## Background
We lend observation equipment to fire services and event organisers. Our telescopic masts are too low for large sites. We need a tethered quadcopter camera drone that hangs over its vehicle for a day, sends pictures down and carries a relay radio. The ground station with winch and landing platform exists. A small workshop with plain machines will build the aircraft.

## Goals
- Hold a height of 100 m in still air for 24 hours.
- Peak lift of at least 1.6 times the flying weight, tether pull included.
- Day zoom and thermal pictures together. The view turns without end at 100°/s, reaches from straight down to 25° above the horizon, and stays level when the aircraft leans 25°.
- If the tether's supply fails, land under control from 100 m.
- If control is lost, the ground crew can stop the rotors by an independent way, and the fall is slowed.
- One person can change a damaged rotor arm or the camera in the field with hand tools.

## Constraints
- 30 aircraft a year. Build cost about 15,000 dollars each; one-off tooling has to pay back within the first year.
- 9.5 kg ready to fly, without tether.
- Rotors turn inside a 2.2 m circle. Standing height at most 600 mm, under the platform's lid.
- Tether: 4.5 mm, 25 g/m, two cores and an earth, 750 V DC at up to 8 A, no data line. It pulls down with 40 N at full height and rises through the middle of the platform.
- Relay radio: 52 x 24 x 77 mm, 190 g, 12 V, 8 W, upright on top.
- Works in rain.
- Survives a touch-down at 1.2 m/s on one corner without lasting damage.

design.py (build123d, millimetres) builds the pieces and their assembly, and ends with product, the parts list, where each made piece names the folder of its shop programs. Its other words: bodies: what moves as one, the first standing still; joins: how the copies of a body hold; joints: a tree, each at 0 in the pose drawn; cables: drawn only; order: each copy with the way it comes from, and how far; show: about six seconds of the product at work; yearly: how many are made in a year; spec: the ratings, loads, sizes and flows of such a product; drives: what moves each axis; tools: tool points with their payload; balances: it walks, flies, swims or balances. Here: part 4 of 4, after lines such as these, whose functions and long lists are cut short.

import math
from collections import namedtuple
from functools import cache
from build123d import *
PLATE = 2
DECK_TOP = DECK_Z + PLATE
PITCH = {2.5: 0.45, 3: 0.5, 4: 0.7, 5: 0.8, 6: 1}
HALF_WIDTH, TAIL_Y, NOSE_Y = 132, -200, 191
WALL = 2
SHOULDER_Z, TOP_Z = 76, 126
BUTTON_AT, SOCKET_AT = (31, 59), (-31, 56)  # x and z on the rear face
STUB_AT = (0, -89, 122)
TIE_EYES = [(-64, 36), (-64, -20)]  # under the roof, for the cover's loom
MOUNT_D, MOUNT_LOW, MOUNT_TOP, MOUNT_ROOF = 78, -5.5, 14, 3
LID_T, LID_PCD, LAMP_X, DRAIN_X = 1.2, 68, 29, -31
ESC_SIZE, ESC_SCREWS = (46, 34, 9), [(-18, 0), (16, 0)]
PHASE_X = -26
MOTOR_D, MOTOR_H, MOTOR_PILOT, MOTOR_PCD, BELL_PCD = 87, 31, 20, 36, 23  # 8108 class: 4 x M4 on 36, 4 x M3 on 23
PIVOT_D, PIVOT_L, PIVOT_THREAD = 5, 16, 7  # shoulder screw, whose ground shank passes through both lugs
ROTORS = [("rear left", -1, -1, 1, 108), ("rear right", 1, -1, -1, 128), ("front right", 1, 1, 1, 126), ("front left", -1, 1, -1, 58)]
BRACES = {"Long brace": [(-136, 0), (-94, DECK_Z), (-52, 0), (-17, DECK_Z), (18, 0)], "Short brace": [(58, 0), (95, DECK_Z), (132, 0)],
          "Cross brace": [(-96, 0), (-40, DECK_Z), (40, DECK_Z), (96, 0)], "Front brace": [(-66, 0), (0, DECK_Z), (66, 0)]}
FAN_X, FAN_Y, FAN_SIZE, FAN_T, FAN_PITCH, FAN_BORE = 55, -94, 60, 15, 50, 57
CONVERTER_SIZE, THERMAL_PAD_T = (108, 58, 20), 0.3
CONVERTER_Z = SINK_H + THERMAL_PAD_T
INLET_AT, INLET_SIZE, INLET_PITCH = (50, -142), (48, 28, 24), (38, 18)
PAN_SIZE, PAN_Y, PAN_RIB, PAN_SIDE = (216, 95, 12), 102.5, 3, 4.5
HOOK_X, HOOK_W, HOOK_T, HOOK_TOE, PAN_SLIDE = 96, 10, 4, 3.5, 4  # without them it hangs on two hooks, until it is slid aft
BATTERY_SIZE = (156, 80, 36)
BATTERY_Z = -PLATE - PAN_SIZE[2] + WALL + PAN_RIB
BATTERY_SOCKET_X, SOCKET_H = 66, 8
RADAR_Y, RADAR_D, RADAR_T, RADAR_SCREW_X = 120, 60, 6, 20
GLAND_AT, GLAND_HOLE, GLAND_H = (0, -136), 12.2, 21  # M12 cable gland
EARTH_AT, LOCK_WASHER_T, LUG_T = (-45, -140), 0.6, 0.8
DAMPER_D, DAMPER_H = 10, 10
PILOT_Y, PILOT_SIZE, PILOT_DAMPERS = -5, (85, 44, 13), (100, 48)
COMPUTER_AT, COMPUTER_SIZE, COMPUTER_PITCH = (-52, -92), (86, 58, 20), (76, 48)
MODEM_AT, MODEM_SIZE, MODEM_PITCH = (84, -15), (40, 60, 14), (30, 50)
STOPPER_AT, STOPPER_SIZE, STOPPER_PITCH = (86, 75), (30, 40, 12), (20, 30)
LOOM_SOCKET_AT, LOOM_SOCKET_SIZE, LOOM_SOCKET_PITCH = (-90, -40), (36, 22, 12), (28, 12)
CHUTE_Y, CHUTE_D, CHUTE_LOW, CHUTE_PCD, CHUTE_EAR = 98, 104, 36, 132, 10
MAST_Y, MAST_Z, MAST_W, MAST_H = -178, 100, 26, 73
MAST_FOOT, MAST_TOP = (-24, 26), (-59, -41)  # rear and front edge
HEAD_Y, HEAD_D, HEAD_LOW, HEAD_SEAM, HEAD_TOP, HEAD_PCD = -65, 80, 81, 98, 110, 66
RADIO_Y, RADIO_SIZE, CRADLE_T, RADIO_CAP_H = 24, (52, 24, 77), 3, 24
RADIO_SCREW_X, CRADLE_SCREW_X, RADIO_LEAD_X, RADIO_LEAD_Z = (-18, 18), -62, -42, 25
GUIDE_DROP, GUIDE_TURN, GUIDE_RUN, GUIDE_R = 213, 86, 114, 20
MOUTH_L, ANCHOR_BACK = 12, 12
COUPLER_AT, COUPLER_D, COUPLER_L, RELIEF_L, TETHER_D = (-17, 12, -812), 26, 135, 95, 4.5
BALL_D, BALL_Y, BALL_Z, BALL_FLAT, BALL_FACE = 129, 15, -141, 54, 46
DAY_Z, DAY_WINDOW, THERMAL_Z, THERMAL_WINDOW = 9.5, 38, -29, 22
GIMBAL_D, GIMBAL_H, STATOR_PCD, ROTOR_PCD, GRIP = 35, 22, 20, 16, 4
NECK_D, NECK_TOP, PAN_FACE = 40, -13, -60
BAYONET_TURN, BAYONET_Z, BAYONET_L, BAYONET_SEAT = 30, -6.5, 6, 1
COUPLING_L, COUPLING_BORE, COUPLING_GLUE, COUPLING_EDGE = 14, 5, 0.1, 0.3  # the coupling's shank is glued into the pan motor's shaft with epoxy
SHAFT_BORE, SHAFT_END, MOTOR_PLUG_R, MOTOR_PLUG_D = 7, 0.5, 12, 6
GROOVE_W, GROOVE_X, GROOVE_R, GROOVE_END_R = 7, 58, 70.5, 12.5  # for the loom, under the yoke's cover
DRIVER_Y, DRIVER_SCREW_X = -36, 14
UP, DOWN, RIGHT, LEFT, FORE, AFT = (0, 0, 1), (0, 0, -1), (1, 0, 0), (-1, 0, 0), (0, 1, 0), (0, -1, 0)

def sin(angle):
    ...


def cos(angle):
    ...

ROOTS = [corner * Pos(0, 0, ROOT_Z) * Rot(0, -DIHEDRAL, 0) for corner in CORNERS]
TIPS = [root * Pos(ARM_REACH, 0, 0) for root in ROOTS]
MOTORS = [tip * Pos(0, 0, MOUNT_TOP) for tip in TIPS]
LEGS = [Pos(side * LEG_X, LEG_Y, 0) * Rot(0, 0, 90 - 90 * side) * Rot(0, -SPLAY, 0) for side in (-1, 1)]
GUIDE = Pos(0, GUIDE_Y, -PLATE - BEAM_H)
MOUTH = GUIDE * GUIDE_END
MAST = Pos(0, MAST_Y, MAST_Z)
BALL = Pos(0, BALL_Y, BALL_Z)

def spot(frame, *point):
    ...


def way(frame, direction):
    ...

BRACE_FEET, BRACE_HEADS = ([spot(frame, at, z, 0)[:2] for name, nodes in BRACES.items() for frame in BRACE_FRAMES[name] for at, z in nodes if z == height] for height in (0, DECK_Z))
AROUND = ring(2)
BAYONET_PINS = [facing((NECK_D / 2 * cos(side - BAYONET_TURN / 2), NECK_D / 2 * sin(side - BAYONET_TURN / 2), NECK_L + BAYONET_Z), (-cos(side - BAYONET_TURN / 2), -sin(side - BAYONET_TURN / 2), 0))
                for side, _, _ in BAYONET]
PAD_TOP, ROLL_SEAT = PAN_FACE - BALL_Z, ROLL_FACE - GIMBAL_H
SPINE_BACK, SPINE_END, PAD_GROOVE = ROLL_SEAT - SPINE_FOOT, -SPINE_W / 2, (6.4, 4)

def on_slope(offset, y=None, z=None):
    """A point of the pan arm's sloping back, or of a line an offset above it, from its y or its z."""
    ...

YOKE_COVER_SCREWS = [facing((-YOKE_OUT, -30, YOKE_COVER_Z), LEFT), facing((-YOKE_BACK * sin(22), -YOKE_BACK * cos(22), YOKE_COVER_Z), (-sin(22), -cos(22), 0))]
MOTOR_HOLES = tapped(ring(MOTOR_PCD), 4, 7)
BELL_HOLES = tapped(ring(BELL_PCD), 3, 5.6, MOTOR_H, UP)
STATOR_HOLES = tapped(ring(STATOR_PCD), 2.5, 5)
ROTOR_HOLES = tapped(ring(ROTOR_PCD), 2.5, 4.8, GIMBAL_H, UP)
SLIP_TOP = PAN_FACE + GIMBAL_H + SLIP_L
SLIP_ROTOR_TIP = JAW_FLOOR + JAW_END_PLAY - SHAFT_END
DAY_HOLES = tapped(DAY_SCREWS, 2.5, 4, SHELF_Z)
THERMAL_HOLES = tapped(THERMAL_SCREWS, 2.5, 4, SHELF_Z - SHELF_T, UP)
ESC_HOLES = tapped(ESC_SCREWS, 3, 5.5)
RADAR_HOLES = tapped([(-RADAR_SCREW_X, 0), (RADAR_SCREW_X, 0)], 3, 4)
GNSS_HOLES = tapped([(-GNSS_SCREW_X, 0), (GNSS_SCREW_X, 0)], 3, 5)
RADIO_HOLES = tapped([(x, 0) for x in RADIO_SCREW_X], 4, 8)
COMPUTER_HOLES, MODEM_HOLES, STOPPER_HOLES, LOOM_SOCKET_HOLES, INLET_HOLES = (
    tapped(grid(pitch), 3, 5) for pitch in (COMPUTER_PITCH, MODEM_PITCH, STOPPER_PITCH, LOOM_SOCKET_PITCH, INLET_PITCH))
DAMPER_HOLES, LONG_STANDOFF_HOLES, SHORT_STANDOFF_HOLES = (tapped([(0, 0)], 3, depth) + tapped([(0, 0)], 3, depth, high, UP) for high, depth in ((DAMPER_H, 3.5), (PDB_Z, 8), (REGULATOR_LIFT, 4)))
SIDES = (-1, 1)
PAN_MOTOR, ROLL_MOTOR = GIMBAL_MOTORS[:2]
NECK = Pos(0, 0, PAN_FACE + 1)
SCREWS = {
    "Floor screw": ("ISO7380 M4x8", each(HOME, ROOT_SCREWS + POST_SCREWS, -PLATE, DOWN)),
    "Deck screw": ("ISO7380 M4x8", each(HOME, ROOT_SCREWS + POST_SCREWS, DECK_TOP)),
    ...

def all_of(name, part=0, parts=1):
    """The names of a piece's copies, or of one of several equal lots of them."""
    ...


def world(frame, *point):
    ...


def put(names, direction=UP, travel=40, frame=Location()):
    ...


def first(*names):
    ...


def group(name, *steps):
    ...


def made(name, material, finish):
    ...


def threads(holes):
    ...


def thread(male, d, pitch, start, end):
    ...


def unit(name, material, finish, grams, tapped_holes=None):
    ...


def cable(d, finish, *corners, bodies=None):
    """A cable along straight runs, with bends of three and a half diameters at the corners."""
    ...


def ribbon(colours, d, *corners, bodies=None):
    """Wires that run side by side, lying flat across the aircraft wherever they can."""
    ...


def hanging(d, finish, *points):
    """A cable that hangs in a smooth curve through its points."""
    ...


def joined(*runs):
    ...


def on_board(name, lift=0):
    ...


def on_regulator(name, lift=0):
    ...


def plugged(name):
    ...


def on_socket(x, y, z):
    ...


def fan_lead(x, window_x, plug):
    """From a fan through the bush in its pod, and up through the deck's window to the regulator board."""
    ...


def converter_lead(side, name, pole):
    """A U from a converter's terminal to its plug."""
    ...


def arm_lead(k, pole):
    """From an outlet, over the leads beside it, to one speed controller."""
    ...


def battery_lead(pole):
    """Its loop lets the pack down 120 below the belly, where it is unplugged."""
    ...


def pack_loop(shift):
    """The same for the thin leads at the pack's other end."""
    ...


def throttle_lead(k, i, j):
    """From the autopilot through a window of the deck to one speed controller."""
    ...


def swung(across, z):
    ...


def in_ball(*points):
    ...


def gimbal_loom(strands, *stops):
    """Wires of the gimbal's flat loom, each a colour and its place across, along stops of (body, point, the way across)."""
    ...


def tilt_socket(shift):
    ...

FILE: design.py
def roll_socket(shift):
    return [("pan", (0, SPINE_BACK - 1.5, MOTOR_PLUG_R - shift), RIGHT), ("pan", (0, ROLL_SEAT + 1, MOTOR_PLUG_R - shift), RIGHT)]

def to_slip_ring(turn, spread):
    """The flat loom gathers into a round bundle, and runs up the coupling to the slip ring's rotor."""
    return [("pan", (0, -BALL_Y, PAD_TOP + GIMBAL_H + z), (spread * cos(turn), spread * sin(turn), 0)) for z in (-SHAFT_END - COUPLING_L, SLIP_ROTOR_TIP)]


# The loom twists in the hollow shafts of roll and tilt, and is laid into the yoke's groove and on the pan arm's back before their covers go on.
TILT_WAY = [*[("tilt", p, UP) for p in ((-9, -40, 10), (-25, -44, 10), (-25, -26, 0), (-25, 0, 0), (-36, 0, 0))], *[("roll", (x, 0, 0), UP) for x in (-45, -GROOVE_X - 1.5)]]
ROLL_WAY = [*[("roll", (-(GROOVE_R + 1.3) * sin(a), -(GROOVE_R + 1.3) * cos(a), 0), UP) for a in (56, 45, 34, 23, 12, 0)], ("roll", (0, -82, 0), UP),
            *[("pan", (0, y, 0), RIGHT) for y in (-93, SPINE_BACK - 1.5)]]
PAN_WAY = [("pan", p, RIGHT) for p in ((0, *on_slope(1.5, y=SPINE_BACK - 1.5)), (0, *on_slope(1.5, z=PAD_TOP - 2.5)), (0, -BALL_Y, PAD_TOP - 2.5))]
RED, BLACK, GREY, BLUE, EARTH = "red rubber", "black rubber", "grey rubber", "blue rubber", "green and yellow rubber"
SUPPLY, WITH_SIGNAL = (RED, BLACK), (RED, GREY, BLACK)
PILOT_TOP = DECK_TOP + DAMPER_H + PLATE + PILOT_SIZE[2] + 3
MOTOR_BUS, ETHERNET = [(RED, -1), (GREY, 0), (BLACK, 1)], [(BLUE, -2), (BLUE, 2)]
ESC_TOP, COMPUTER_TOP, MODEM_TOP, STOPPER_TOP = MOUNT_LOW + ESC_SIZE[2], *(DECK_TOP + size[2] + 1 for size in (COMPUTER_SIZE, MODEM_SIZE, STOPPER_SIZE))
CONVERTER_TOP, BATTERY_TOP, INLET_TOP, CONTACT_TOP = CONVERTER_Z + CONVERTER_SIZE[2] + 4, BATTERY_Z + BATTERY_SIZE[2] + SOCKET_H - 2, INLET_SIZE[2] + 3, DAMPER_H + PLATE + 3.5
GAP_Y, TIED_Z, REAR_SPLIT = -61.5, TOP_Z - 9.5, (-44, -160, 88)  # between converters and board; the cover's loom under its ties; where that loom parts
# Supply rails, and what hangs on them:
#   750 V, 5.5 A at peak: tether, coupler and lead to the tether inlet. It has a fuse for each converter, and passes the data to the modem through a fused, isolating coupler.
#   50 V, 32 A in hover at 100 m and 78 A at peak: both converters to the distribution board. When they fail, the 44 V reserve battery takes over through an ideal diode,
#      for about four minutes. The pack has its own fuse, protection and charger, and is charged from this rail through a 2 A fuse.
#      The autopilot reads both the bus and the pack's own voltage, ahead of the diode, and doesn't take off without a full reserve.
#      Each motor (19 A from the rail, 25 A in its phases) hangs on the speed controller in its mount: two 12 AWG wires and an isolated signal lead down the arm, three phases up;
#      the lamp hangs on that controller.
#   Stop: the four controllers' return passes a transistor switch on the distribution board, behind both sources. It is on only while a loop through the stop receiver, the parachute's trigger and the main button is whole.
#      The ground station's stop button cuts the 750 V and, by a radio link of its own, opens the receiver's contact; in the air the receiver then fires the parachute. The autopilot has no part in it.
#      The parachute's trigger opens its own contact before it lets the lid go, so the canopy never comes out between driven rotors.
#   Three regulators behind a 5 A fuse, each with a fuse of its own:
#   24 V, 5 A: the gimbal alone, 1.75 A rated and 3.25 A at peak. Each of its motors has its own driver and encoder, on one CAN bus with the controller in the ball, which feeds the cameras.
#      The pan motor hangs ahead of the slip ring. The rest, 2.25 A at peak on 24 AWG, takes 4 ways of the ring, CAN 2 and Ethernet 4: 10 of 12.
#   12 V, 5 A, of which 2.3 A are used: fans, computer, modem and radio, each behind a fuse.
#   5 V, 2 A: autopilot, which feeds satellite receiver, altimeter and status lamp, and arms the parachute (which has its own cell, as has the stop receiver).
#   The main button's three poles enable the regulators, switch the pack on and close the stop loop.
CABLES = [
    # Tether side
    joined(cable(3, BLACK, spot(MOUTH, 2, -ANCHOR_BACK + 2, -1), spot(MOUTH, 2, MOUTH_L, -1), spot(MOUTH, 2, MOUTH_L, -18)),
           hanging(3, BLACK, swung(-2, -340), swung(-10, -600), (*COUPLER_AT[:2], COUPLER_AT[2] + RELIEF_L))),  # load cord
    joined(hanging(4, BLACK, (*COUPLER_AT[:2], COUPLER_AT[2] + RELIEF_L), swung(-6, -696), swung(25, -674), swung(70, -664), swung(110, -678), swung(127, -708), swung(110, -740), swung(68, -756),
                   swung(25, -738), swung(-8, -698), swung(-18, -640), swung(-14, -560), swung(-9, -500), swung(-17, -420), swung(-20, -350), swung(-10, -305)),
           cable(4, BLACK, spot(MOUTH, -2, MOUTH_L, -19), spot(MOUTH, -2, MOUTH_L + 0.5, 1.5), spot(MOUTH, -2, -ANCHOR_BACK, 4.3), spot(MOUTH, -2, -40, 3), spot(GUIDE, 0, 2, 2 - GUIDE_DROP),
                 spot(GUIDE, -5.2, 0, -100), spot(GUIDE, -5.2, 0, 0), (*GLAND_AT, -14), (*GLAND_AT, 52), (INLET_AT[0] - 16, INLET_AT[1], 52), (INLET_AT[0] - 16, INLET_AT[1], INLET_TOP))),  # lead
    *[cable(4, BLACK, (x, INLET_AT[1], INLET_TOP), (x, INLET_AT[1], 68), (side * FAN_X, FAN_Y - 20, 68), (side * FAN_X, FAN_Y - 20, CONVERTER_TOP)) for side, x in zip(SIDES, (INLET_AT[0] - 4, INLET_AT[0] + 8))],
    cable(1.5, EARTH, (INLET_AT[0] - INLET_SIZE[0] / 2, -150, 8), (EARTH_AT[0] - 25, -150, 8), (EARTH_AT[0] - 25, EARTH_AT[1], 2.2), (EARTH_AT[0] - 11, EARTH_AT[1], 2.2)),  # the tether's earth core to the frame
    cable(1.5, EARTH, (EARTH_AT[0] - 11, EARTH_AT[1], 2.2), (EARTH_AT[0] - 21, EARTH_AT[1], 3), (EARTH_AT[0] - 21, EARTH_AT[1], 16), (EARTH_AT[0], -154, 30), (EARTH_AT[0], -154, 84), (-105, -130, 84),
          on_socket(-15, -11, 4)),  # and on to the service socket's shell
    # Converters and battery to the distribution board, and on to the arms
    *[converter_lead(side, name, pole) for side, name in zip(SIDES, ("left converter", "right converter")) for pole in (0, 1)],
    *[battery_lead(pole) for pole in (0, 1)],
    *ribbon(SUPPLY, 1.6, on_board("charger"), on_board("charger", 16), (66, 29, 57), (70, 44, 50), *pack_loop(-4)),
    *[arm_lead(k, pole) for k in range(4) for pole in (0, 1)],
    *[throttle_lead(k, i, j) for k, (_, i, j, _, _) in enumerate(ROTORS)],
    # In each mount: three phases and the lamp
    *[cable(2.2, colour, spot(tip, -21.5, y, ESC_TOP), spot(tip, PHASE_X, y, 10), spot(tip, PHASE_X, y, MOUNT_TOP + 12)) for tip in TIPS for y, colour in ((-2.2, RED), (0, BLACK), (2.2, GREY))],
    *[cable(1.2, colour, spot(tip, 19, y, ESC_TOP), spot(tip, 19, y, 8.5), spot(tip, LAMP_X, y, 8.5), spot(tip, LAMP_X, y, MOUNT_LOW + 5)) for tip in TIPS for y, colour in ((-1.5, RED), (1.5, BLACK))],
    # The stop loop: board, receiver, parachute, button and back; and the receiver's line to the parachute
    cable(1.2, RED, (21.2, *on_board("stop")[1:]), (21.2, -52, 70), (56, -50, 72), (60, -50, 86), (60, 40, 86), (80, 50, 104), (80, 67, 104), (80, 67, STOPPER_TOP)),
    cable(1.2, RED, (84, 67, STOPPER_TOP), (84, 67, 100), (76, CHUTE_Y, 100), (CHUTE_D / 2, CHUTE_Y, 100)),
    cable(1.2, RED, (CHUTE_D / 2, CHUTE_Y, 96), (66, CHUTE_Y, 96), (66, 60, 96), (56, 33, 85), (-66, 33, 85), (-66, -32, 85), on_socket(18, 8, 5)),
    cable(1.2, BLACK, on_socket(18, -8, 4), (-20, -48, 84), (14, -50, 84), (14, -50, 66), (18.8, -52, 58), (18.8, *on_board("stop")[1:])),
    *ribbon(SUPPLY, 1.2, (91, 67, STOPPER_TOP), (91, 67, 105), (80, CHUTE_Y, 105), (CHUTE_D / 2, CHUTE_Y, 105)),
    # To and from the regulator board, whose rear row of plugs is turned round
    *ribbon(SUPPLY, 1.6, on_board("regulator"), on_board("regulator", 22), (30, -50, 76), (30, -50, 108), (*on_regulator("supply")[:2], 108), on_regulator("supply")),
    *fan_lead(-FAN_X, -22, "left fan"), *fan_lead(FAN_X, 42, "right fan"),
    *ribbon(SUPPLY[::-1], 1.4, *plugged("computer"), (4, -112, 106), (-22, -92, 110), (-22, -92, COMPUTER_TOP)),
    *ribbon(SUPPLY, 1.4, *plugged("modem"), (84, -35, 106), (84, -35, MODEM_TOP)),
    *ribbon(WITH_SIGNAL[::-1], 1.4, *plugged("autopilot"), (60, -100, 108), (20, -20, 118), (20, -20, PILOT_TOP)),
    *[wire for name, y, x in (("radio", -126, -8), ("button", -130, -12)) for wire in ribbon(SUPPLY[::-1], 1.4, *plugged(name), (0, y, 100), (-20, y, 88), (LOOM_SOCKET_AT[0] + x, y, 88), on_socket(x, -11, 8))],
    *ribbon(SUPPLY, 1.6, on_regulator("gimbal"), (*on_regulator("gimbal")[:2], 109), (6, -52, 109), (6, -52, 72), (4, GAP_Y, 62), (4, GAP_Y, 26), (4, 0, 26), (4, 0, CONTACT_TOP)),
    # Data and sensors
    cable(3, BLUE, (-40, -92, COMPUTER_TOP), (-40, -92, 113), (-8, -52, 108), (-8, -52, 72), (-4, GAP_Y, 60), (-4, GAP_Y, 28), (-4, 0, 28), (-4, 0, CONTACT_TOP)),  # the gimbal's video and CAN
    cable(3, BLUE, (-58, -92, COMPUTER_TOP), (-58, -92, 112), (0, -36, 112), (76, -36, 108), (76, -35, MODEM_TOP)),  # computer to switch
    cable(4, BLUE, on_socket(18, 0, 5), (52, -40, 85), (52, -40, 110), (84, 5, 110), (84, 5, MODEM_TOP)),  # radio and service port to switch
    cable(3, BLUE, (INLET_AT[0] + 18, INLET_AT[1] + 6, INLET_TOP), (INLET_AT[0] + 18, INLET_AT[1] + 6, 70), (88, -70, 70), (88, -20, 68), (88, -20, DECK_TOP)),  # the tether's data, isolated
    *ribbon(SUPPLY, 1.2, on_board("sense"), on_board("sense", 22), (70, 24, 68), (70, 24, 112), (26, 10, 117), (26, 10, PILOT_TOP)),  # the pack's voltage
    *ribbon(SUPPLY, 1.2, on_socket(18, 5, 9), (-62, -35, 89), (-62, 30, 89), (90, 30, 89), (90, 24, 84), (90, 24, 72), (76, 44, 66), *pack_loop(4)),  # the button's pole for the pack's switch
    *ribbon(WITH_SIGNAL, 1.4, on_socket(18, -5, 9), (-14, -45, 89), (-14, -40, 118), (-14, -20, 118), (-14, -20, PILOT_TOP)),  # satellite receiver and status lamp
    cable(1.5, BLACK, on_socket(10, -11, 8), (-80, -57, 88), (-80, -57, 109), (-74, -92, 109), (-74, -92, COMPUTER_TOP)),  # coaxial lead of the stub aerial
    cable(2, GREY, (-24, -20, PILOT_TOP), (-24, -20, 116), (-66, -70, 110), (-66, -92, 110), (-66, -92, COMPUTER_TOP)),  # autopilot to computer
    *ribbon(SUPPLY, 1.2, (0, 10, PILOT_TOP), (0, 10, 117), (0, 34, 112), (0, CHUTE_Y - CHUTE_D / 2, 104)),  # parachute trigger
    *ribbon(WITH_SIGNAL, 1.2, (-20, 10, PILOT_TOP), (-20, 10, 115), (-72, 14, 106), (-72, 20, 72), (-70, 29, 60), (-70, 29, 20), (-56, 46, 8), (36, 46, 8), (36, 54, 22), (-20, 54, 22), (-20, 61, 14),
            (-20, 61, BATTERY_Z - 1), (0, RADAR_Y - 30, BATTERY_Z - 0.9), (0, RADAR_Y - 2, BATTERY_Z - 0.9), (0, RADAR_Y + 1, -PLATE - PAN_SIZE[2])),  # altimeter, with a loop for the pan's way down
    # All that the cover carries hangs on one plug. The loom's loop on the deck lets the cover rise 250 before it is unplugged.
    cable(6.5, BLACK, on_socket(-8, 21, 6.5), (-98, 0, 86.5), (-108, 50, 87), (-108, 135, 87), (-66, 135, 87), (-66, 84, 90), (TIE_EYES[0][0], 52, TIED_Z), (*TIE_EYES[1], TIED_Z)),
    cable(4, BLACK, (*TIE_EYES[1], TIED_Z), (-52, -6, 112), (RADIO_LEAD_X, RADIO_Y, 104), (RADIO_LEAD_X, RADIO_Y, TOP_Z + RADIO_LEAD_Z),
          (1 - RADIO_SIZE[0] / 2, RADIO_Y, TOP_Z + RADIO_LEAD_Z)),  # radio
    cable(1.5, BLACK, (*TIE_EYES[1], TIED_Z), (-50, -44, 120), (0, -76, 114), (0, -79, 101), (*STUB_AT[:2], 101), (*STUB_AT[:2], STUB_AT[2] - 14)),  # stub aerial
    cable(5, BLACK, (*TIE_EYES[1], TIED_Z), (TIE_EYES[1][0], -34, TIED_Z - 1), (-101, -62, 104), (-101, -128, 98), REAR_SPLIT),
    cable(3, BLUE, REAR_SPLIT, (SOCKET_AT[0], -154, 76), (SOCKET_AT[0], -154, SOCKET_AT[1] - 4), (SOCKET_AT[0], TAIL_Y + 27, SOCKET_AT[1] - 4)),  # service port, with its earthed screen
    *ribbon(SUPPLY, 1.2, REAR_SPLIT, (SOCKET_AT[0], -172, SOCKET_AT[1] + 11), (SOCKET_AT[0], TAIL_Y + 14, SOCKET_AT[1] + 11)),  # status lamp
    *[wire for k in (-1, 0, 1) for wire in ribbon(SUPPLY, 1.2, REAR_SPLIT, (-24, -156, 86 - 2 * k), (BUTTON_AT[0], -155 - 2 * k, 86 - 2 * k), (BUTTON_AT[0], -155 - 2 * k, BUTTON_AT[1] + 6 * k),
                                                  (BUTTON_AT[0], TAIL_Y + 35, BUTTON_AT[1] + 6 * k))],  # the button's three poles
    *ribbon(WITH_SIGNAL, 1.4, REAR_SPLIT, (-24, -160, 80), (0, -162, 78), (0, MAST_Y + MAST_FOOT[0] + 22, 80), spot(MAST, 0, MAST_FOOT[0] + 12, -1), spot(MAST, 0, MAST_TOP[0] + 7, HEAD_LOW + WALL)),  # satellite receiver
    # In the gimbal: supply and CAN go from motor to motor, the two Ethernet pairs straight through
    *gimbal_loom(MOTOR_BUS, *TILT_WAY, *tilt_socket(0.6)), *gimbal_loom(MOTOR_BUS, *tilt_socket(-0.6)[::-1], *ROLL_WAY, *roll_socket(0.6)), *gimbal_loom(MOTOR_BUS, *roll_socket(-0.6)[::-1], *PAN_WAY, *to_slip_ring(-45, 1)),
    *gimbal_loom(ETHERNET, *TILT_WAY, *ROLL_WAY, *PAN_WAY, *to_slip_ring(50, 0.6)),
    *ribbon(WITH_SIGNAL, 1.1, (0, 7, SLIP_TOP - 17), (0, MOTOR_PLUG_R, SLIP_TOP - 17), (0, MOTOR_PLUG_R, PAN_FACE + GIMBAL_H - 1)),  # pan motor
    *ribbon(WITH_SIGNAL, 1.2, *in_ball((0, DRIVER_Y - 2, 15), (0, DRIVER_Y - 2, 24), (0, -29, 24)), bodies=["tilt"] * 3),  # day camera
    *ribbon(WITH_SIGNAL, 1.2, *in_ball((0, DRIVER_Y - 3, -15), (0, DRIVER_Y - 3, THERMAL_Z), (0, 5, THERMAL_Z)), bodies=["tilt"] * 3),  # thermal camera
]

ALU, ANODISED, NYLON, GLOSS, MATT = "aluminium 6061-T6", "#26242a anodised aluminium", "PA12", "#2b2930 paint", "#242327 plastic"
MOTOR = "brushless outrunner motor 8108, 100 KV, 50 V 15 A, 25 A peak, 87 x 31"
GIMBAL_MOTOR = "hollow-shaft brushless gimbal motor 35 x 22 with its own driver and magnetic encoder on CAN, 24 V 0.5 A, 1 A peak, 0.1 N m"
SLIP_RING = "capsule slip ring 12.4 mm, 12 ways of 2 A, with a plate of contact pads and drive flats"
FAN = "high-speed axial fan 60 x 60 x 15, 12 V 3 W, 41 m3/h"
CHUTE = "rescue parachute 5 m2 for 15 kg, in a spring canister 104 x 91 with its own trigger and a 60 V break contact"
BUTTON = "panel push button 22 mm, latching, three poles, raised, 28 mm bezel, 5 A, IP65"
GLAND = "nylon cable gland M12 x 1.5 with locknut, IP68, closed on a 4 mm lead"
SOCKET = "M12 D-coded Ethernet panel socket in an M16 shell, 60 V 4 A"
BODY_PARTS = {
    "pan": ["Pan arm-1", "Pan cover-1", *all_of("Pan cover screw"), "Gimbal rotor-1", "Slip ring coupling-1", "Slip ring rotor-1", "Gimbal stator-2", *all_of("Rotor screw", 0, 3), *all_of("Stator screw", 1, 3)],
    "roll": ["Yoke-1", "Yoke cover-1", *all_of("Yoke cover screw"), "Gimbal rotor-2", "Gimbal stator-3", "Idler pin-1", "Idler inner ring-1", *all_of("Idler screw"), *all_of("Rotor screw", 1, 3), *all_of("Stator screw", 2, 3)],
    "tilt": ["Gimbal rotor-3", *all_of("Rotor screw", 2, 3), *[copy for name in (
        "Camera cradle", "Idler housing", "Housing screw", "Idler outer ring", "Ball front", "Ball rear", "Day camera", "Thermal camera", "Gimbal driver", "Day window", "Thermal window",
        "Day camera screw", "Thermal camera screw", "Driver screw", "Tab screw", "Ball screw", "Trim insert", "Trim weight", "Trim screw") for copy in all_of(name)]],
}


def blades(k):
    return all_of("Blade CW" if k % 2 else "Blade CCW", k // 2, 2)


def lamp(k):
    return f"{'Red' if k < 2 else 'Green'} lamp-{k % 2 + 1}"


PINNED = [*all_of("Root block"), *all_of("Leg socket"), "Heat sink-1", "Tether beam-1"]


def pins(k):
    return all_of("Floor pin", k, len(PINNED))


def brace_steps():
    """Each brace is screwed down before the next is put."""
    screws = iter(all_of("Brace screw"))
    return [step for name, nodes in BRACES.items() for copy in all_of(name) for step in (put(copy, UP, 90), put([next(screws) for _, z in nodes if z == 0], DOWN, 15))]


def arm_steps(k):
    n, root, mine = k + 1, ROOTS[k], lambda name: all_of(name, k, 4)
    return [
        group(f"root {n}", first(f"Root block-{n}"), put(mine("Foot dowel"), RIGHT, 20, root), put(pins(k), DOWN, 12)),
        group(f"lid {n}", first(f"Mount lid-{n}"), put(mine("Speed controller"), UP, 20, root), put(mine("Controller screw"), DOWN, 15, root), put(lamp(k), UP, 20, root)),
        group(f"arm {n}", first(f"Motor mount-{n}"), put(mine("Motor base") + mine("Motor windings") + mine("Motor bearing") + mine("Motor bell"), UP, 20, root),
              put(mine("Motor screw"), DOWN, 35, root), put(f"@lid {n}", DOWN, 25, root), put(mine("Lid screw"), DOWN, 15, root), put(mine("Arm"), DOWN, 40, root),
              put(mine("Clamp cap"), DOWN, 30, root), put(f"Clocking pin-{n}", UP, 15, root), put(mine("Clamp screw"), UP, 30, root), put(mine("Arm foot"), LEFT, 55, root),
              put(f"Clocking pin-{n + 4}", UP, 15, root), put(mine("Arm bolt"), UP, 45, root), put(mine("Arm nut"), DOWN, 12, root)),
        *[group(blade, first(blade), put(lower, DOWN, 10, root), put(upper, UP, 10, root)) for blade, lower, upper in zip(blades(k), mine("Blade bush")[0::2], mine("Blade bush")[1::2])],
        group(f"propeller {n}", first(f"Propeller hub-{n}"), put([f"@{blade}" for blade in blades(k)], UP, 25, root), put(mine("Blade washer"), UP, 15, root), put(mine("Hub plate"), UP, 20, root),
              put(mine("Blade bolt"), UP, 30, root), put(mine("Blade nut"), DOWN, 15, root)),
    ]


def leg_steps(k):
    n, leg, mine = k + 1, LEGS[k], lambda name: all_of(name, k, 2)
    return [group(f"leg {n}", first(f"Skid tee-{n}"), put(mine("Skid"), FORE, 320, leg), put(mine("Skid bolt"), RIGHT, 40, leg), put(mine("Skid nut"), LEFT, 12, leg),
                  put(mine("Skid ball")[0], AFT, 35, leg), put(mine("Skid ball")[1], FORE, 35, leg), put(mine("Leg"), UP, 40, leg), put(mine("Leg ferrule"), UP, 50, leg),
                  put(mine("Leg bolt"), AFT, 45), put(mine("Leg nut"), FORE, 12)),
            put(f"@leg {n}", DOWN, 60, leg), put(mine("Leg lock screw"), RIGHT, 25, leg)]


def gimbal_motor(n):
    return [f"Gimbal stator-{n}", f"Gimbal rotor-{n}"]


ORDER = [
    *[step for k in range(4) for step in arm_steps(k)],
    *[group(f"fan {n}", first(f"Fan pod-{n}"), put([f"Fan frame-{n}", f"Fan rotor-{n}"], UP, 25)) for n in (1, 2)],
    *[group(f"socket {k + 1}", first(f"Leg socket-{k + 1}"), put(pins(k + 4), DOWN, 12)) for k in (0, 1)],
    group("sink", first("Heat sink-1"), put(pins(6), DOWN, 12)), group("beam", first("Tether beam-1"), put(pins(7), UP, 12)),
    *[group(f"strap {n}", first(f"Battery strap-{n}"), put(all_of("Battery pad", n - 1, 2), DOWN, 40)) for n in (1, 2)],
    group("pack", first("Battery pan-1"), put(all_of("Strap insert"), UP, 15), put("Altimeter-1", DOWN, 15), put(all_of("Altimeter screw"), UP, 25), put("Battery-1", UP, 25)),
    group("pan", first("@strap 1", "@strap 2"), put("@pack", DOWN, 50), put(all_of("Strap screw"), UP, 45)),
    group("hanger", first("Gimbal hanger-1"), put("Gimbal plate-1", UP, 15), put(all_of("Hanger screw"), UP, 15), put("Gimbal socket-1", UP, 30)),
    group("front shell", first("Ball front-1"), put(["Day window-1", "Thermal window-1"], FORE, 10)),
    group("ball", first("Camera cradle-1"), put("Trim insert-1", RIGHT, 15), put(gimbal_motor(3), LEFT, 20), put(all_of("Rotor screw", 2, 3), RIGHT, 15),
          put("Idler housing-1", RIGHT, 12), put(all_of("Housing screw"), RIGHT, 25), put(["Idler outer ring-1", "Idler inner ring-1"], RIGHT, 12),
          put("Thermal camera-1", DOWN, 25), put(all_of("Thermal camera screw"), UP, 55), put("Day camera-1", UP, 55), put(all_of("Day camera screw"), DOWN, 35),
          put("Gimbal driver-1", AFT, 15), put(all_of("Driver screw"), AFT, 15), put("@front shell", FORE, 60), put(all_of("Tab screw"), AFT, 85),
          put("Trim weight-1", RIGHT, 12), put("Trim screw-1", RIGHT, 20), put("Ball rear-1", AFT, 60), put(all_of("Ball screw"), AFT, 70)),
    group("yoke", first("Yoke-1"), put(gimbal_motor(2), AFT, 15), put(all_of("Rotor screw", 1, 3), FORE, 25), put("@ball", FORE, 100),
          put(all_of("Stator screw", 2, 3), LEFT, 20), put("Idler pin-1", RIGHT, 25), put(all_of("Idler screw"), RIGHT, 15), put("Yoke cover-1", LEFT, 50),
          *[put(copy, UP, 12, screw) for copy, screw in zip(all_of("Yoke cover screw"), YOKE_COVER_SCREWS)]),
    group("gimbal", first("Gimbal neck-1"), *[put(copy, DOWN, 10, pin) for copy, pin in zip(("Bayonet pin-1", "Key pin-1"), BAYONET_PINS)],
          put(gimbal_motor(1), DOWN, 30), put(all_of("Stator screw", 0, 3), UP, 65), put("Slip ring coupling-1", UP, 55), put(["Slip ring-1", "Slip ring rotor-1"], UP, 55),
          put("Pan arm-1", DOWN, 20), put(all_of("Rotor screw", 0, 3), DOWN, 25), put("@yoke", FORE, 140), put(all_of("Stator screw", 1, 3), AFT, 25),
          put("Pan cover-1", AFT, 80), put(all_of("Pan cover screw"), AFT, 15)),
    group("deck", first("Deck-1"), put(all_of("Parachute nut"), DOWN, 10), put(all_of("Damper", 1, 2) + all_of("Short standoff")), put(all_of("Post screw"), DOWN, 15),
          *[step for k, name in enumerate(("Computer", "Modem", "Stop receiver", "Loom socket")) for step in (put(all_of(name)), put(all_of("Module screw", k, 4), DOWN, 15))],
          put("Autopilot tray-1"), put(all_of("Damper screw", 2, 3)), put("Autopilot-1"), put("Regulator board-1"), put(all_of("Board screw", 1, 2))),
    group("guide", first("Tether elbow-1"), put("Tether tube-1", UP, 40), put("Tether spur-1", FORE, 40, MOUTH), put("Tether mouth-1", FORE, 35, MOUTH), put("Anchor pin-1", RIGHT, 35),
          put("Tether socket-1", UP, 40), put("Tether bolt-1", AFT, 50), put("Tether nut-1", FORE, 15)),
    group("mast", first("Mast-1"), put(all_of("Mast insert"), DOWN, 12), put("Satellite receiver-1", UP, 25), put(all_of("Receiver screw"), DOWN, 15),
          put("Mast cap-1", UP, 20), put(all_of("Mast cap screw"), DOWN, 25)),
    group("cradle", first("Radio cradle-1"), put("Cradle insert-1", DOWN, 12)),
    group("cover", first("Cover-1"), put(all_of("Cover insert"), DOWN, 12), put("@mast", UP, 40), put(all_of("Mast screw"), DOWN, 20), put("Lead bung-1", UP, 15), put("@cradle", UP, 25),
          put("Cradle screw-1", DOWN, 20), put("Radio-1", UP, 60), put(all_of("Radio screw"), DOWN, 25), put("Radio cap-1", UP, 30), put("Stub aerial-1", UP, 25), put("Aerial nut-1", DOWN, 15),
          put(["Main button-1", "Service socket-1"], AFT, 50), put(["Button nut-1", "Socket nut-1"], FORE, 45), put("Status lamp-1", FORE, 20)),
    first("Floor plate-1"), put(all_of("Pan nut"), UP, 10), put("Cable gland-1", UP, 15), put("Gland nut-1", DOWN, 12),
    *[step for k, block_name in enumerate(("root 1", "root 2", "root 3", "root 4", "socket 1", "socket 2")) for step in (put(f"@{block_name}"), put(all_of("Floor screw", k, 6), DOWN, 15))],
    put("Earth screw-1", DOWN, 15), put("Earth lock washer-1", UP, 15), put("Earth lug-1", UP, 15), put("Earth nut-1", UP, 15),
    put("@beam", DOWN), put(all_of("Beam screw")), put("@sink"), *[step for k in (0, 1) for step in (put(f"@fan {k + 1}", DOWN), put(all_of("Fan screw", k, 2), DOWN, 45))],
    put(all_of("Thermal pad")), put(all_of("Converter")), put(all_of("Converter screw")), put("Tether inlet-1"), put(all_of("Inlet screw"), DOWN, 15),
    put(all_of("Damper", 0, 2) + all_of("Long standoff")), put(all_of("Damper screw", 0, 3) + all_of("Standoff screw"), DOWN, 15),
    put("@hanger", UP, 70), put(all_of("Damper screw", 1, 3)),
    put("Distribution board-1"), put(all_of("Board screw", 0, 2)), *brace_steps(), *leg_steps(0), *leg_steps(1),
    *[step for k in range(4) for step in (put(f"@arm {k + 1}", RIGHT, 30, ROOTS[k]), put(all_of("Foot screw", k, 4), RIGHT, 25, ROOTS[k]))],
    put("@deck", UP, 70), put(all_of("Deck screw")), put(all_of("Brace screw")[len(BRACE_FEET):]), put(["Parachute-1", "Parachute lid-1"], UP, 80), put(all_of("Parachute screw")), put("Hatch seal-1", UP, 20),
    {"put": ["@pan"], "path": [[0, -PAN_SLIDE, 0], [0, 0, -60]]}, put(all_of("Pan screw"), DOWN, 20), put("@guide", DOWN, 30),
    *[{"put": all_of("Socket screw", k, 2), "path": [[0, 0, -40], [60 * side, 0, 0]]} for k, side in enumerate(SIDES)],
    put(all_of("Side gasket"), UP, 140), put(["End gasket-1", "Nose gasket-1"], UP, 140), put("@cover", UP, 140), put(all_of("Cover screw"), DOWN, 15),
    {"put": ["@gimbal"], "turn": {"at": world(NECK, 0, 0, 0), "axis": list(UP), "angle": BAYONET_TURN}, "path": [[0, 0, -20], [0, 400, 0]]},
    *[put(copy, (x, y, 0), 15) for copy, (x, y) in zip(all_of("Neck screw"), AROUND)],
    *[step for k in range(4) for step in (put(f"@propeller {k + 1}", UP, 30, ROOTS[k]), put(all_of("Hub screw", k, 4), UP, 35, ROOTS[k]))],
    put("Tether coupler-1", DOWN, 20),
]


def spin(turns, **camera):
    return {**{f"{name} rotor": 360 * turns * hand for name, _, _, hand, _ in ROTORS}, **camera}


product = {
    "name": "Tethered quadcopter camera drone",
    "yearly": 30,
    "pieces": {
        **{key: value for name in ("Floor plate", *BRACES, "Root block", "Arm foot", "Motor mount", "Clamp cap", "Mount lid", "Propeller hub", "Hub plate", "Leg socket", "Leg ferrule", "Skid tee", "Heat sink",
                                   "Autopilot tray", "Tether beam", "Tether socket", "Gimbal plate", "Gimbal hanger", "Gimbal neck", "Slip ring coupling", "Pan arm", "Yoke", "Idler pin", "Idler housing")
           for key, value in made(name, ALU, ANODISED).items()},
        **{key: value for name in ("Cover", "Mast", "Mast cap", "Ball front", "Ball rear", "Yoke cover", "Pan cover") for key, value in made(name, NYLON, GLOSS).items()},
        **{key: value for name in ("Fan pod", "Battery pan", "Radio cradle", "Radio cap", "Tether mouth", "Camera cradle") for key, value in made(name, NYLON, MATT).items()},
        **{key: value for name in ("Side gasket", "End gasket", "Nose gasket", "Hatch seal", "Battery pad") for key, value in made(name, "foam", "black foam").items()},  # closed-cell EPDM, one face adhesive
        **made("Deck", "aluminium 7075-T6", ANODISED), **made("Battery strap", "aluminium 5052-H32", "aluminium"), **made("Tether elbow", "aluminium A356-T6", GLOSS),
        **made("Skid ball", "rubber EPDM", BLACK), **made("Trim weight", "brass C360", "brass"),
        **made("Distribution board", "FR4", "black plastic"), **made("Regulator board", "FR4", "green plastic"),
        **{name: {"bought": size, "finish": "stainless steel"} for name, (size, _) in SCREWS.items()},
        **{name: {"bought": "ISO10511 M4", "finish": "stainless steel"} for name in ("Blade nut", "Leg nut", "Tether nut", "Earth nut")},
        **{name: {"bought": "INSERT M3x5"} for name in ("Cover insert", "Mast insert", "Cradle insert", "Strap insert", "Trim insert")},
        "Arm": unit("carbon tube 30 x 26 x 340, high modulus (140 GPa along it), woven skin", "carbon laminate", GLOSS, 96),
        "Leg": unit("carbon tube 25 x 22 x 310, woven skin", "carbon laminate", GLOSS, 53), "Skid": unit("carbon tube 20 x 17 x 534, woven skin", "carbon laminate", GLOSS, 72),
        "Tether tube": unit("carbon tube 25 x 22 x 189, woven skin", "carbon laminate", GLOSS, 32), "Tether spur": unit("carbon tube 25 x 22 x 90, woven skin", "carbon laminate", GLOSS, 15),
        "Blade bolt": unit("low-head shoulder screw 5 x 16, M4, 12.9, zinc flake ISO 10683", "alloy steel 12.9", "zinc flake steel", 4.2, thread(True, 4, PITCH[4], -PIVOT_L, -PIVOT_L - PIVOT_THREAD)),
        "Blade bush": unit("flanged plain bush 5 x 7 x 4, flange 11, plastic", "filled pa6 with solid lubricant", "dark grey plastic", 0.2), "Blade washer": {"bought": "DIN137 M5"},
        "Skid nut": {"bought": "ISO10511 M3", "finish": "stainless steel"},
        "Floor pin": {"bought": "ISO2338 3x8"}, "Bayonet pin": {"bought": "ISO2338 4x6"}, "Key pin": {"bought": "ISO2338 2.5x6"},
        "Arm nut": {"bought": "ISO4032 M4", "finish": "stainless steel"}, "Aerial nut": {"bought": "ISO4035 M6"}, "Pan nut": {"bought": "CLINCH M3"}, "Parachute nut": {"bought": "CLINCH M4"},
        "Clocking pin": unit("slotted spring pin ISO 8752 3 x 6, heavy duty, 6.32 kN", "spring steel", "steel", 0.2),
        "Foot dowel": {"bought": "ISO2338 4x24"}, "Anchor pin": {"bought": "ISO2338 4x25"}, "Status lamp": {"bought": "LED 5", "finish": "green plastic"},

        "Idler inner ring": {"bought": "BEARING 6803"}, "Idler outer ring": {"bought": "BEARING 6803"},
        "Motor base": unit(MOTOR, "aluminium 7075", ANODISED, 48, threads(MOTOR_HOLES)),
        "Motor windings": unit(MOTOR, "copper on silicon steel", "copper", 118),
        "Motor bearing": unit(MOTOR, "bearing steel, 6802 shielded", "steel", 7),
        "Motor bell": unit(MOTOR, "aluminium, steel and magnets", "#38373a anodised aluminium", 92, threads(BELL_HOLES)),
        "Blade CCW": unit("carbon folding propeller blade 28 x 9.2, anticlockwise", "carbon laminate", GLOSS, 42),
        "Blade CW": unit("carbon folding propeller blade 28 x 9.2, clockwise", "carbon laminate", GLOSS, 42),
        "Speed controller": unit("brushless speed controller 60 V 40 A, potted to IP67, free-wheeling, with isolated input and lamp output", "aluminium and resin", "blue anodised aluminium", 38, threads(ESC_HOLES)),
        "Red lamp": unit("navigation lamp LED red 12 V 0.5 W, 8 mm, IP67", "PC", "red plastic", 2), "Green lamp": unit("navigation lamp LED green 12 V 0.5 W, 8 mm, IP67", "PC", "green plastic", 2),
        "Converter": unit("DC converter module 750 V to 50 V, 2 kW, isolated, with fuse and filter", "aluminium and resin", "aluminium", 360),
        "Fan frame": unit(FAN, "pbt, glass-filled", "black plastic", 24.4), "Fan rotor": unit(FAN, "pbt, glass-filled", "dark grey plastic", 16.8),
        "Thermal pad": unit("graphite thermal pad 108 x 58 x 0.3, for the converter module", "graphite foil", "dark grey plastic", 2),
        "Tether inlet": unit("tether inlet 1000 V 8 A with two fuses, earth terminal and a fused powerline coupler, isolated for 4 kV", "PC and resin", "light grey plastic", 45, threads(INLET_HOLES)),
        "Battery": unit("lithium polymer pack 12S 44 V 3 Ah 30 C, with 80 A fuse, protection, thermistor, switch input and charger", "lithium cells", "blue plastic", 880),
        "Altimeter": unit("radar altimeter 60 GHz, 5 V 1 W, 60 x 6", "PC", MATT, 22, threads(RADAR_HOLES)),
        "Long standoff": unit("hexagon standoff M3 x 40, female-female, 5.5 across flats, aluminium", "aluminium", "aluminium", 2.6, threads(LONG_STANDOFF_HOLES)),
        "Short standoff": unit("hexagon standoff M3 x 8, female-female, 5.5 across flats, aluminium", "aluminium", "aluminium", 0.4, threads(SHORT_STANDOFF_HOLES)),
        "Damper": unit("vibration mount 10 x 10 M3, two tapped holes", "steel and silicone", "light blue plastic", 3, threads(DAMPER_HOLES)),
        "Autopilot": unit("flight controller with inertial sensors and barometer, 5 V 3 W", "aluminium", "dark grey anodised aluminium", 60),
        "Computer": unit("video encoder and mission computer, 12 V 10 W", "aluminium", "grey anodised aluminium", 130, threads(COMPUTER_HOLES)),
        "Modem": unit("powerline modem with Ethernet switch, 12 V 3 W", "aluminium", "grey anodised aluminium", 50, threads(MODEM_HOLES)),
        "Stop receiver": unit("flight termination receiver 868 MHz with its own cell, a 60 V break contact and a parachute output", "PC", "red plastic", 25, threads(STOPPER_HOLES)),
        "Loom socket": unit("latching 26-way plug and socket with a coaxial contact, 60 V 3 A", "pbt and gold contacts", "black plastic", 15, threads(LOOM_SOCKET_HOLES)),
        "Parachute": unit(CHUTE, "nylon cloth in a PC canister", "orange plastic", 500), "Parachute lid": unit(CHUTE, "PC", GLOSS, 20),
        "Satellite receiver": unit("GNSS receiver with patch aerial and compass, 5 V 1 W, 56 x 16", "PC", "white plastic", 45, threads(GNSS_HOLES)),
        "Radio": unit("mesh relay radio, 12 V 8 W", "aluminium", "#4a464c paint", 190, threads(RADIO_HOLES)),
        "Lead bung": unit("split rubber bung 10 x 8 for a 4 mm lead", "rubber EPDM", BLACK, 0.8),
        "Stub aerial": unit("stub aerial 2.4 GHz, M6 bulkhead", "brass and PC", "black plastic", 6, thread(True, 6, 1, 0, -14)),
        "Main button": unit(BUTTON, "stainless steel 304", "stainless steel", 36, thread(True, 22, 1, 0, -16)), "Button nut": unit(BUTTON, "nickel brass", "nickel", 5, thread(False, 22, 1, 0, 3)),
        "Service socket": unit(SOCKET, "brass, nickel plated", "nickel", 21, thread(True, 16, 1.5, 0, -15)), "Socket nut": unit(SOCKET, "brass, nickel plated", "nickel", 3, thread(False, 16, 1.5, 0, 3)),
        "Cable gland": unit(GLAND, "pa6", "light grey plastic", 3.9, thread(True, 12, 1.5, 0, -7)), "Gland nut": unit(GLAND, "pa6", "light grey plastic", 1, thread(False, 12, 1.5, 0, 5)),
        "Earth lock washer": unit("serrated lock washer DIN 6798 A 4.3", "stainless steel 304", "stainless steel", 0.15), "Earth lug": unit("crimp ring lug M4, 1 mm2", "tinned copper", "nickel", 0.5),
        "Tether coupler": unit("in-line tether connector 1000 V 8 A, keyed, made onto the 4.5 mm tether, with load cord termination", "aluminium", ANODISED, 110),  # it hangs on the load cord, and the tether runs on to a winch
        "Gimbal stator": unit(GIMBAL_MOTOR, "aluminium, copper and steel", ANODISED, 34, threads(STATOR_HOLES)),
        "Gimbal rotor": unit(GIMBAL_MOTOR, "aluminium, steel and magnets", ANODISED, 26, threads(ROTOR_HOLES)),
        "Slip ring": unit(SLIP_RING, "PC and gold contacts", "black plastic", 7.5), "Slip ring rotor": unit(SLIP_RING, "PC and gold contacts", "black plastic", 2.5),
        "Gimbal socket": unit("spring-pin contact block 25 mm, 12 ways of 2 A, with a keyed socket", "PC and gold contacts", "black plastic", 8),
        "Day camera": unit("HD zoom block camera 20x, 12 V 4 W", "aluminium and glass", "grey anodised aluminium", 160, threads(DAY_HOLES)),
        "Thermal camera": unit("thermal camera core 640 x 512, 19 mm lens, 1 W", "aluminium and germanium", "aluminium", 40, threads(THERMAL_HOLES)),
        "Gimbal driver": unit("three-axis gimbal controller with inertial sensor, CAN, Ethernet and camera supplies, 24 V 6 W", "FR4", "green plastic", 12),
        "Day window": unit("coated glass window 38 x 2", "glass", "clear", 6), "Thermal window": unit("germanium window 22 x 2", "germanium", "chrome", 4),
    },
    "bodies": {
        "frame": ["Floor plate-1"],
        **{f"{rotor[0]} propeller": [*blades(k), *[copy for name in ("Motor bell", "Propeller hub", "Hub plate", "Hub screw", "Blade bolt", "Blade nut", "Blade bush", "Blade washer") for copy in all_of(name, k, 4)]] for k, rotor in enumerate(ROTORS)},
        **BODY_PARTS,
    },
    "joins": [
        *[join for n in (1, 2, 3, 4) for join in ([f"Foot dowel-{n}", f"Root block-{n}", "press"], [f"Arm-{n}", f"Arm foot-{n}", "glue"], [f"Motor mount-{n}", f"Arm-{n}", "clamp"],
                                                  [f"Clamp cap-{n}", f"Arm-{n}", "clamp"], [f"Clocking pin-{n}", f"Motor mount-{n}", "press"], [f"Clocking pin-{n + 4}", f"Arm foot-{n}", "press"],
                                                  [lamp(n - 1), f"Mount lid-{n}", "glue"])],
        *[join for n in (1, 2) for join in ([f"Leg-{n}", f"Leg ferrule-{n}", "glue"], [f"Leg-{n}", f"Skid tee-{n}", "glue"], [f"Skid-{n}", f"Skid tee-{n}", "glue"])],
        *[[f"Skid ball-{n}", f"Skid-{(n + 1) // 2}", "press"] for n in (1, 2, 3, 4)],  # the rubber is stretched by 4% over the tube
        # The knurled inserts are melted in, not pressed cold
        *[[copy, host, "press"] for name, host in (("Cover insert", "Cover-1"), ("Mast insert", "Mast-1"), ("Cradle insert", "Radio cradle-1"), ("Strap insert", "Battery pan-1"),
                                                   ("Trim insert", "Camera cradle-1")) for copy in all_of(name)],
        *[[pin, host, "press"] for k, host in enumerate(PINNED) for pin in pins(k)], ["Bayonet pin-1", "Gimbal neck-1", "press"], ["Key pin-1", "Gimbal neck-1", "press"],
        *[[bush, blades(k // 4)[k // 2 % 2], "press"] for k, bush in enumerate(all_of("Blade bush"))], ["Lead bung-1", "Cover-1", "press"],
        *[[copy, host, "press"] for name, host in (("Pan nut", "Floor plate-1"), ("Parachute nut", "Deck-1")) for copy in all_of(name)],
        # The foam sticks by its own adhesive, and the autopilot by foam tape; mast and radio cradle are bedded in a sealant that isn't listed
        *[[f"Battery pad-{n}", f"Battery strap-{(n + 1) // 2}", "glue"] for n in (1, 2, 3, 4)], ["Hatch seal-1", "Parachute-1", "glue"], ["Autopilot-1", "Autopilot tray-1", "glue"],
        *[[copy, "Floor plate-1", "glue"] for copy in (*all_of("Side gasket"), "End gasket-1", "Nose gasket-1")],
        ["Radio cap-1", "Radio-1", "glue"], ["Status lamp-1", "Cover-1", "glue"], ["Tether tube-1", "Tether socket-1", "glue"],
        ["Tether tube-1", "Tether elbow-1", "glue"], ["Tether spur-1", "Tether elbow-1", "glue"], ["Anchor pin-1", "Tether spur-1", "glue"],
        ["Slip ring-1", "Gimbal neck-1", "glue"], ["Slip ring coupling-1", "Gimbal rotor-1", "glue"], ["Gimbal socket-1", "Gimbal hanger-1", "glue"],
        ["Idler outer ring-1", "Idler housing-1", "glue"], ["Day window-1", "Ball front-1", "glue"], ["Thermal window-1", "Ball front-1", "glue"],
    ],
    "joints": [
        *[{"name": f"{rotor[0]} rotor", "type": "hinge", "on": "frame", "moves": f"{rotor[0]} propeller", "at": world(motor, 0, 0, MOTOR_H / 2), "axis": list(way(motor, UP))} for rotor, motor in zip(ROTORS, MOTORS)],
        {"name": "pan", "type": "hinge", "on": "frame", "moves": "pan", "at": world(PAN_MOTOR, 0, 0, 10), "axis": list(UP)},
        {"name": "roll", "type": "hinge", "on": "pan", "moves": "roll", "at": world(ROLL_MOTOR, 0, 0, 10), "axis": list(FORE), "range": [-30, 30]},
        {"name": "tilt", "type": "hinge", "on": "roll", "moves": "tilt", "at": world(BALL, 0, 0, 0), "axis": list(RIGHT), "range": [-90, 30]},
    ],
    "drives": [
        # 0.095 N m an ampere. A rotor takes 1.24 N m at 2400 rpm to hover at 100 m, and its peak at 3300; 3700 is the motor's limit.
        *[{"joint": f"{rotor[0]} rotor", "by": [f"Motor base-{k + 1}", f"Motor bell-{k + 1}"], "rated": 1.35, "peak": 2.3, "speed": 3700 * 6} for k, rotor in enumerate(ROTORS)],
        *[{"joint": joint, "by": gimbal_motor(k + 1), "rated": 0.1, "peak": 0.2, "speed": 120} for k, joint in enumerate(("pan", "roll", "tilt"))],
    ],
    "tools": [{"on": "Day window-1", "at": world(BALL, 0, BALL_FACE, DAY_Z), "payload_kg": 0},
              {"on": "Anchor pin-1", "at": world(MOUTH, 0, -ANCHOR_BACK, 0), "payload_kg": 4}],  # 100 m of tether, and the winch's pull
    "balances": True,
    "cables": CABLES,
    "order": ORDER,  # wires are pulled through arms, tube and gimbal, and plugged, as each is built; they have no steps here
    "show": [{"move": spin(2, tilt=-20), "seconds": 1.2, "steady": True}, {"move": spin(5, pan=120, tilt=-45, roll=15), "seconds": 1.6, "steady": True},
             {"move": spin(8, pan=200, tilt=-90, roll=-20), "seconds": 1.6, "steady": True}, {"move": spin(11, pan=0, tilt=0, roll=0), "seconds": 1.6, "steady": True}],
    "spec": {"grams": 9500,
             "loads": [{"on": "Anchor pin-1", "newtons": 40, "way": list(DOWN)}, {"on": "Motor base-1", "newtons": 67, "way": list(UP)}]},  # the tether's pull, and one rotor's peak thrust
}
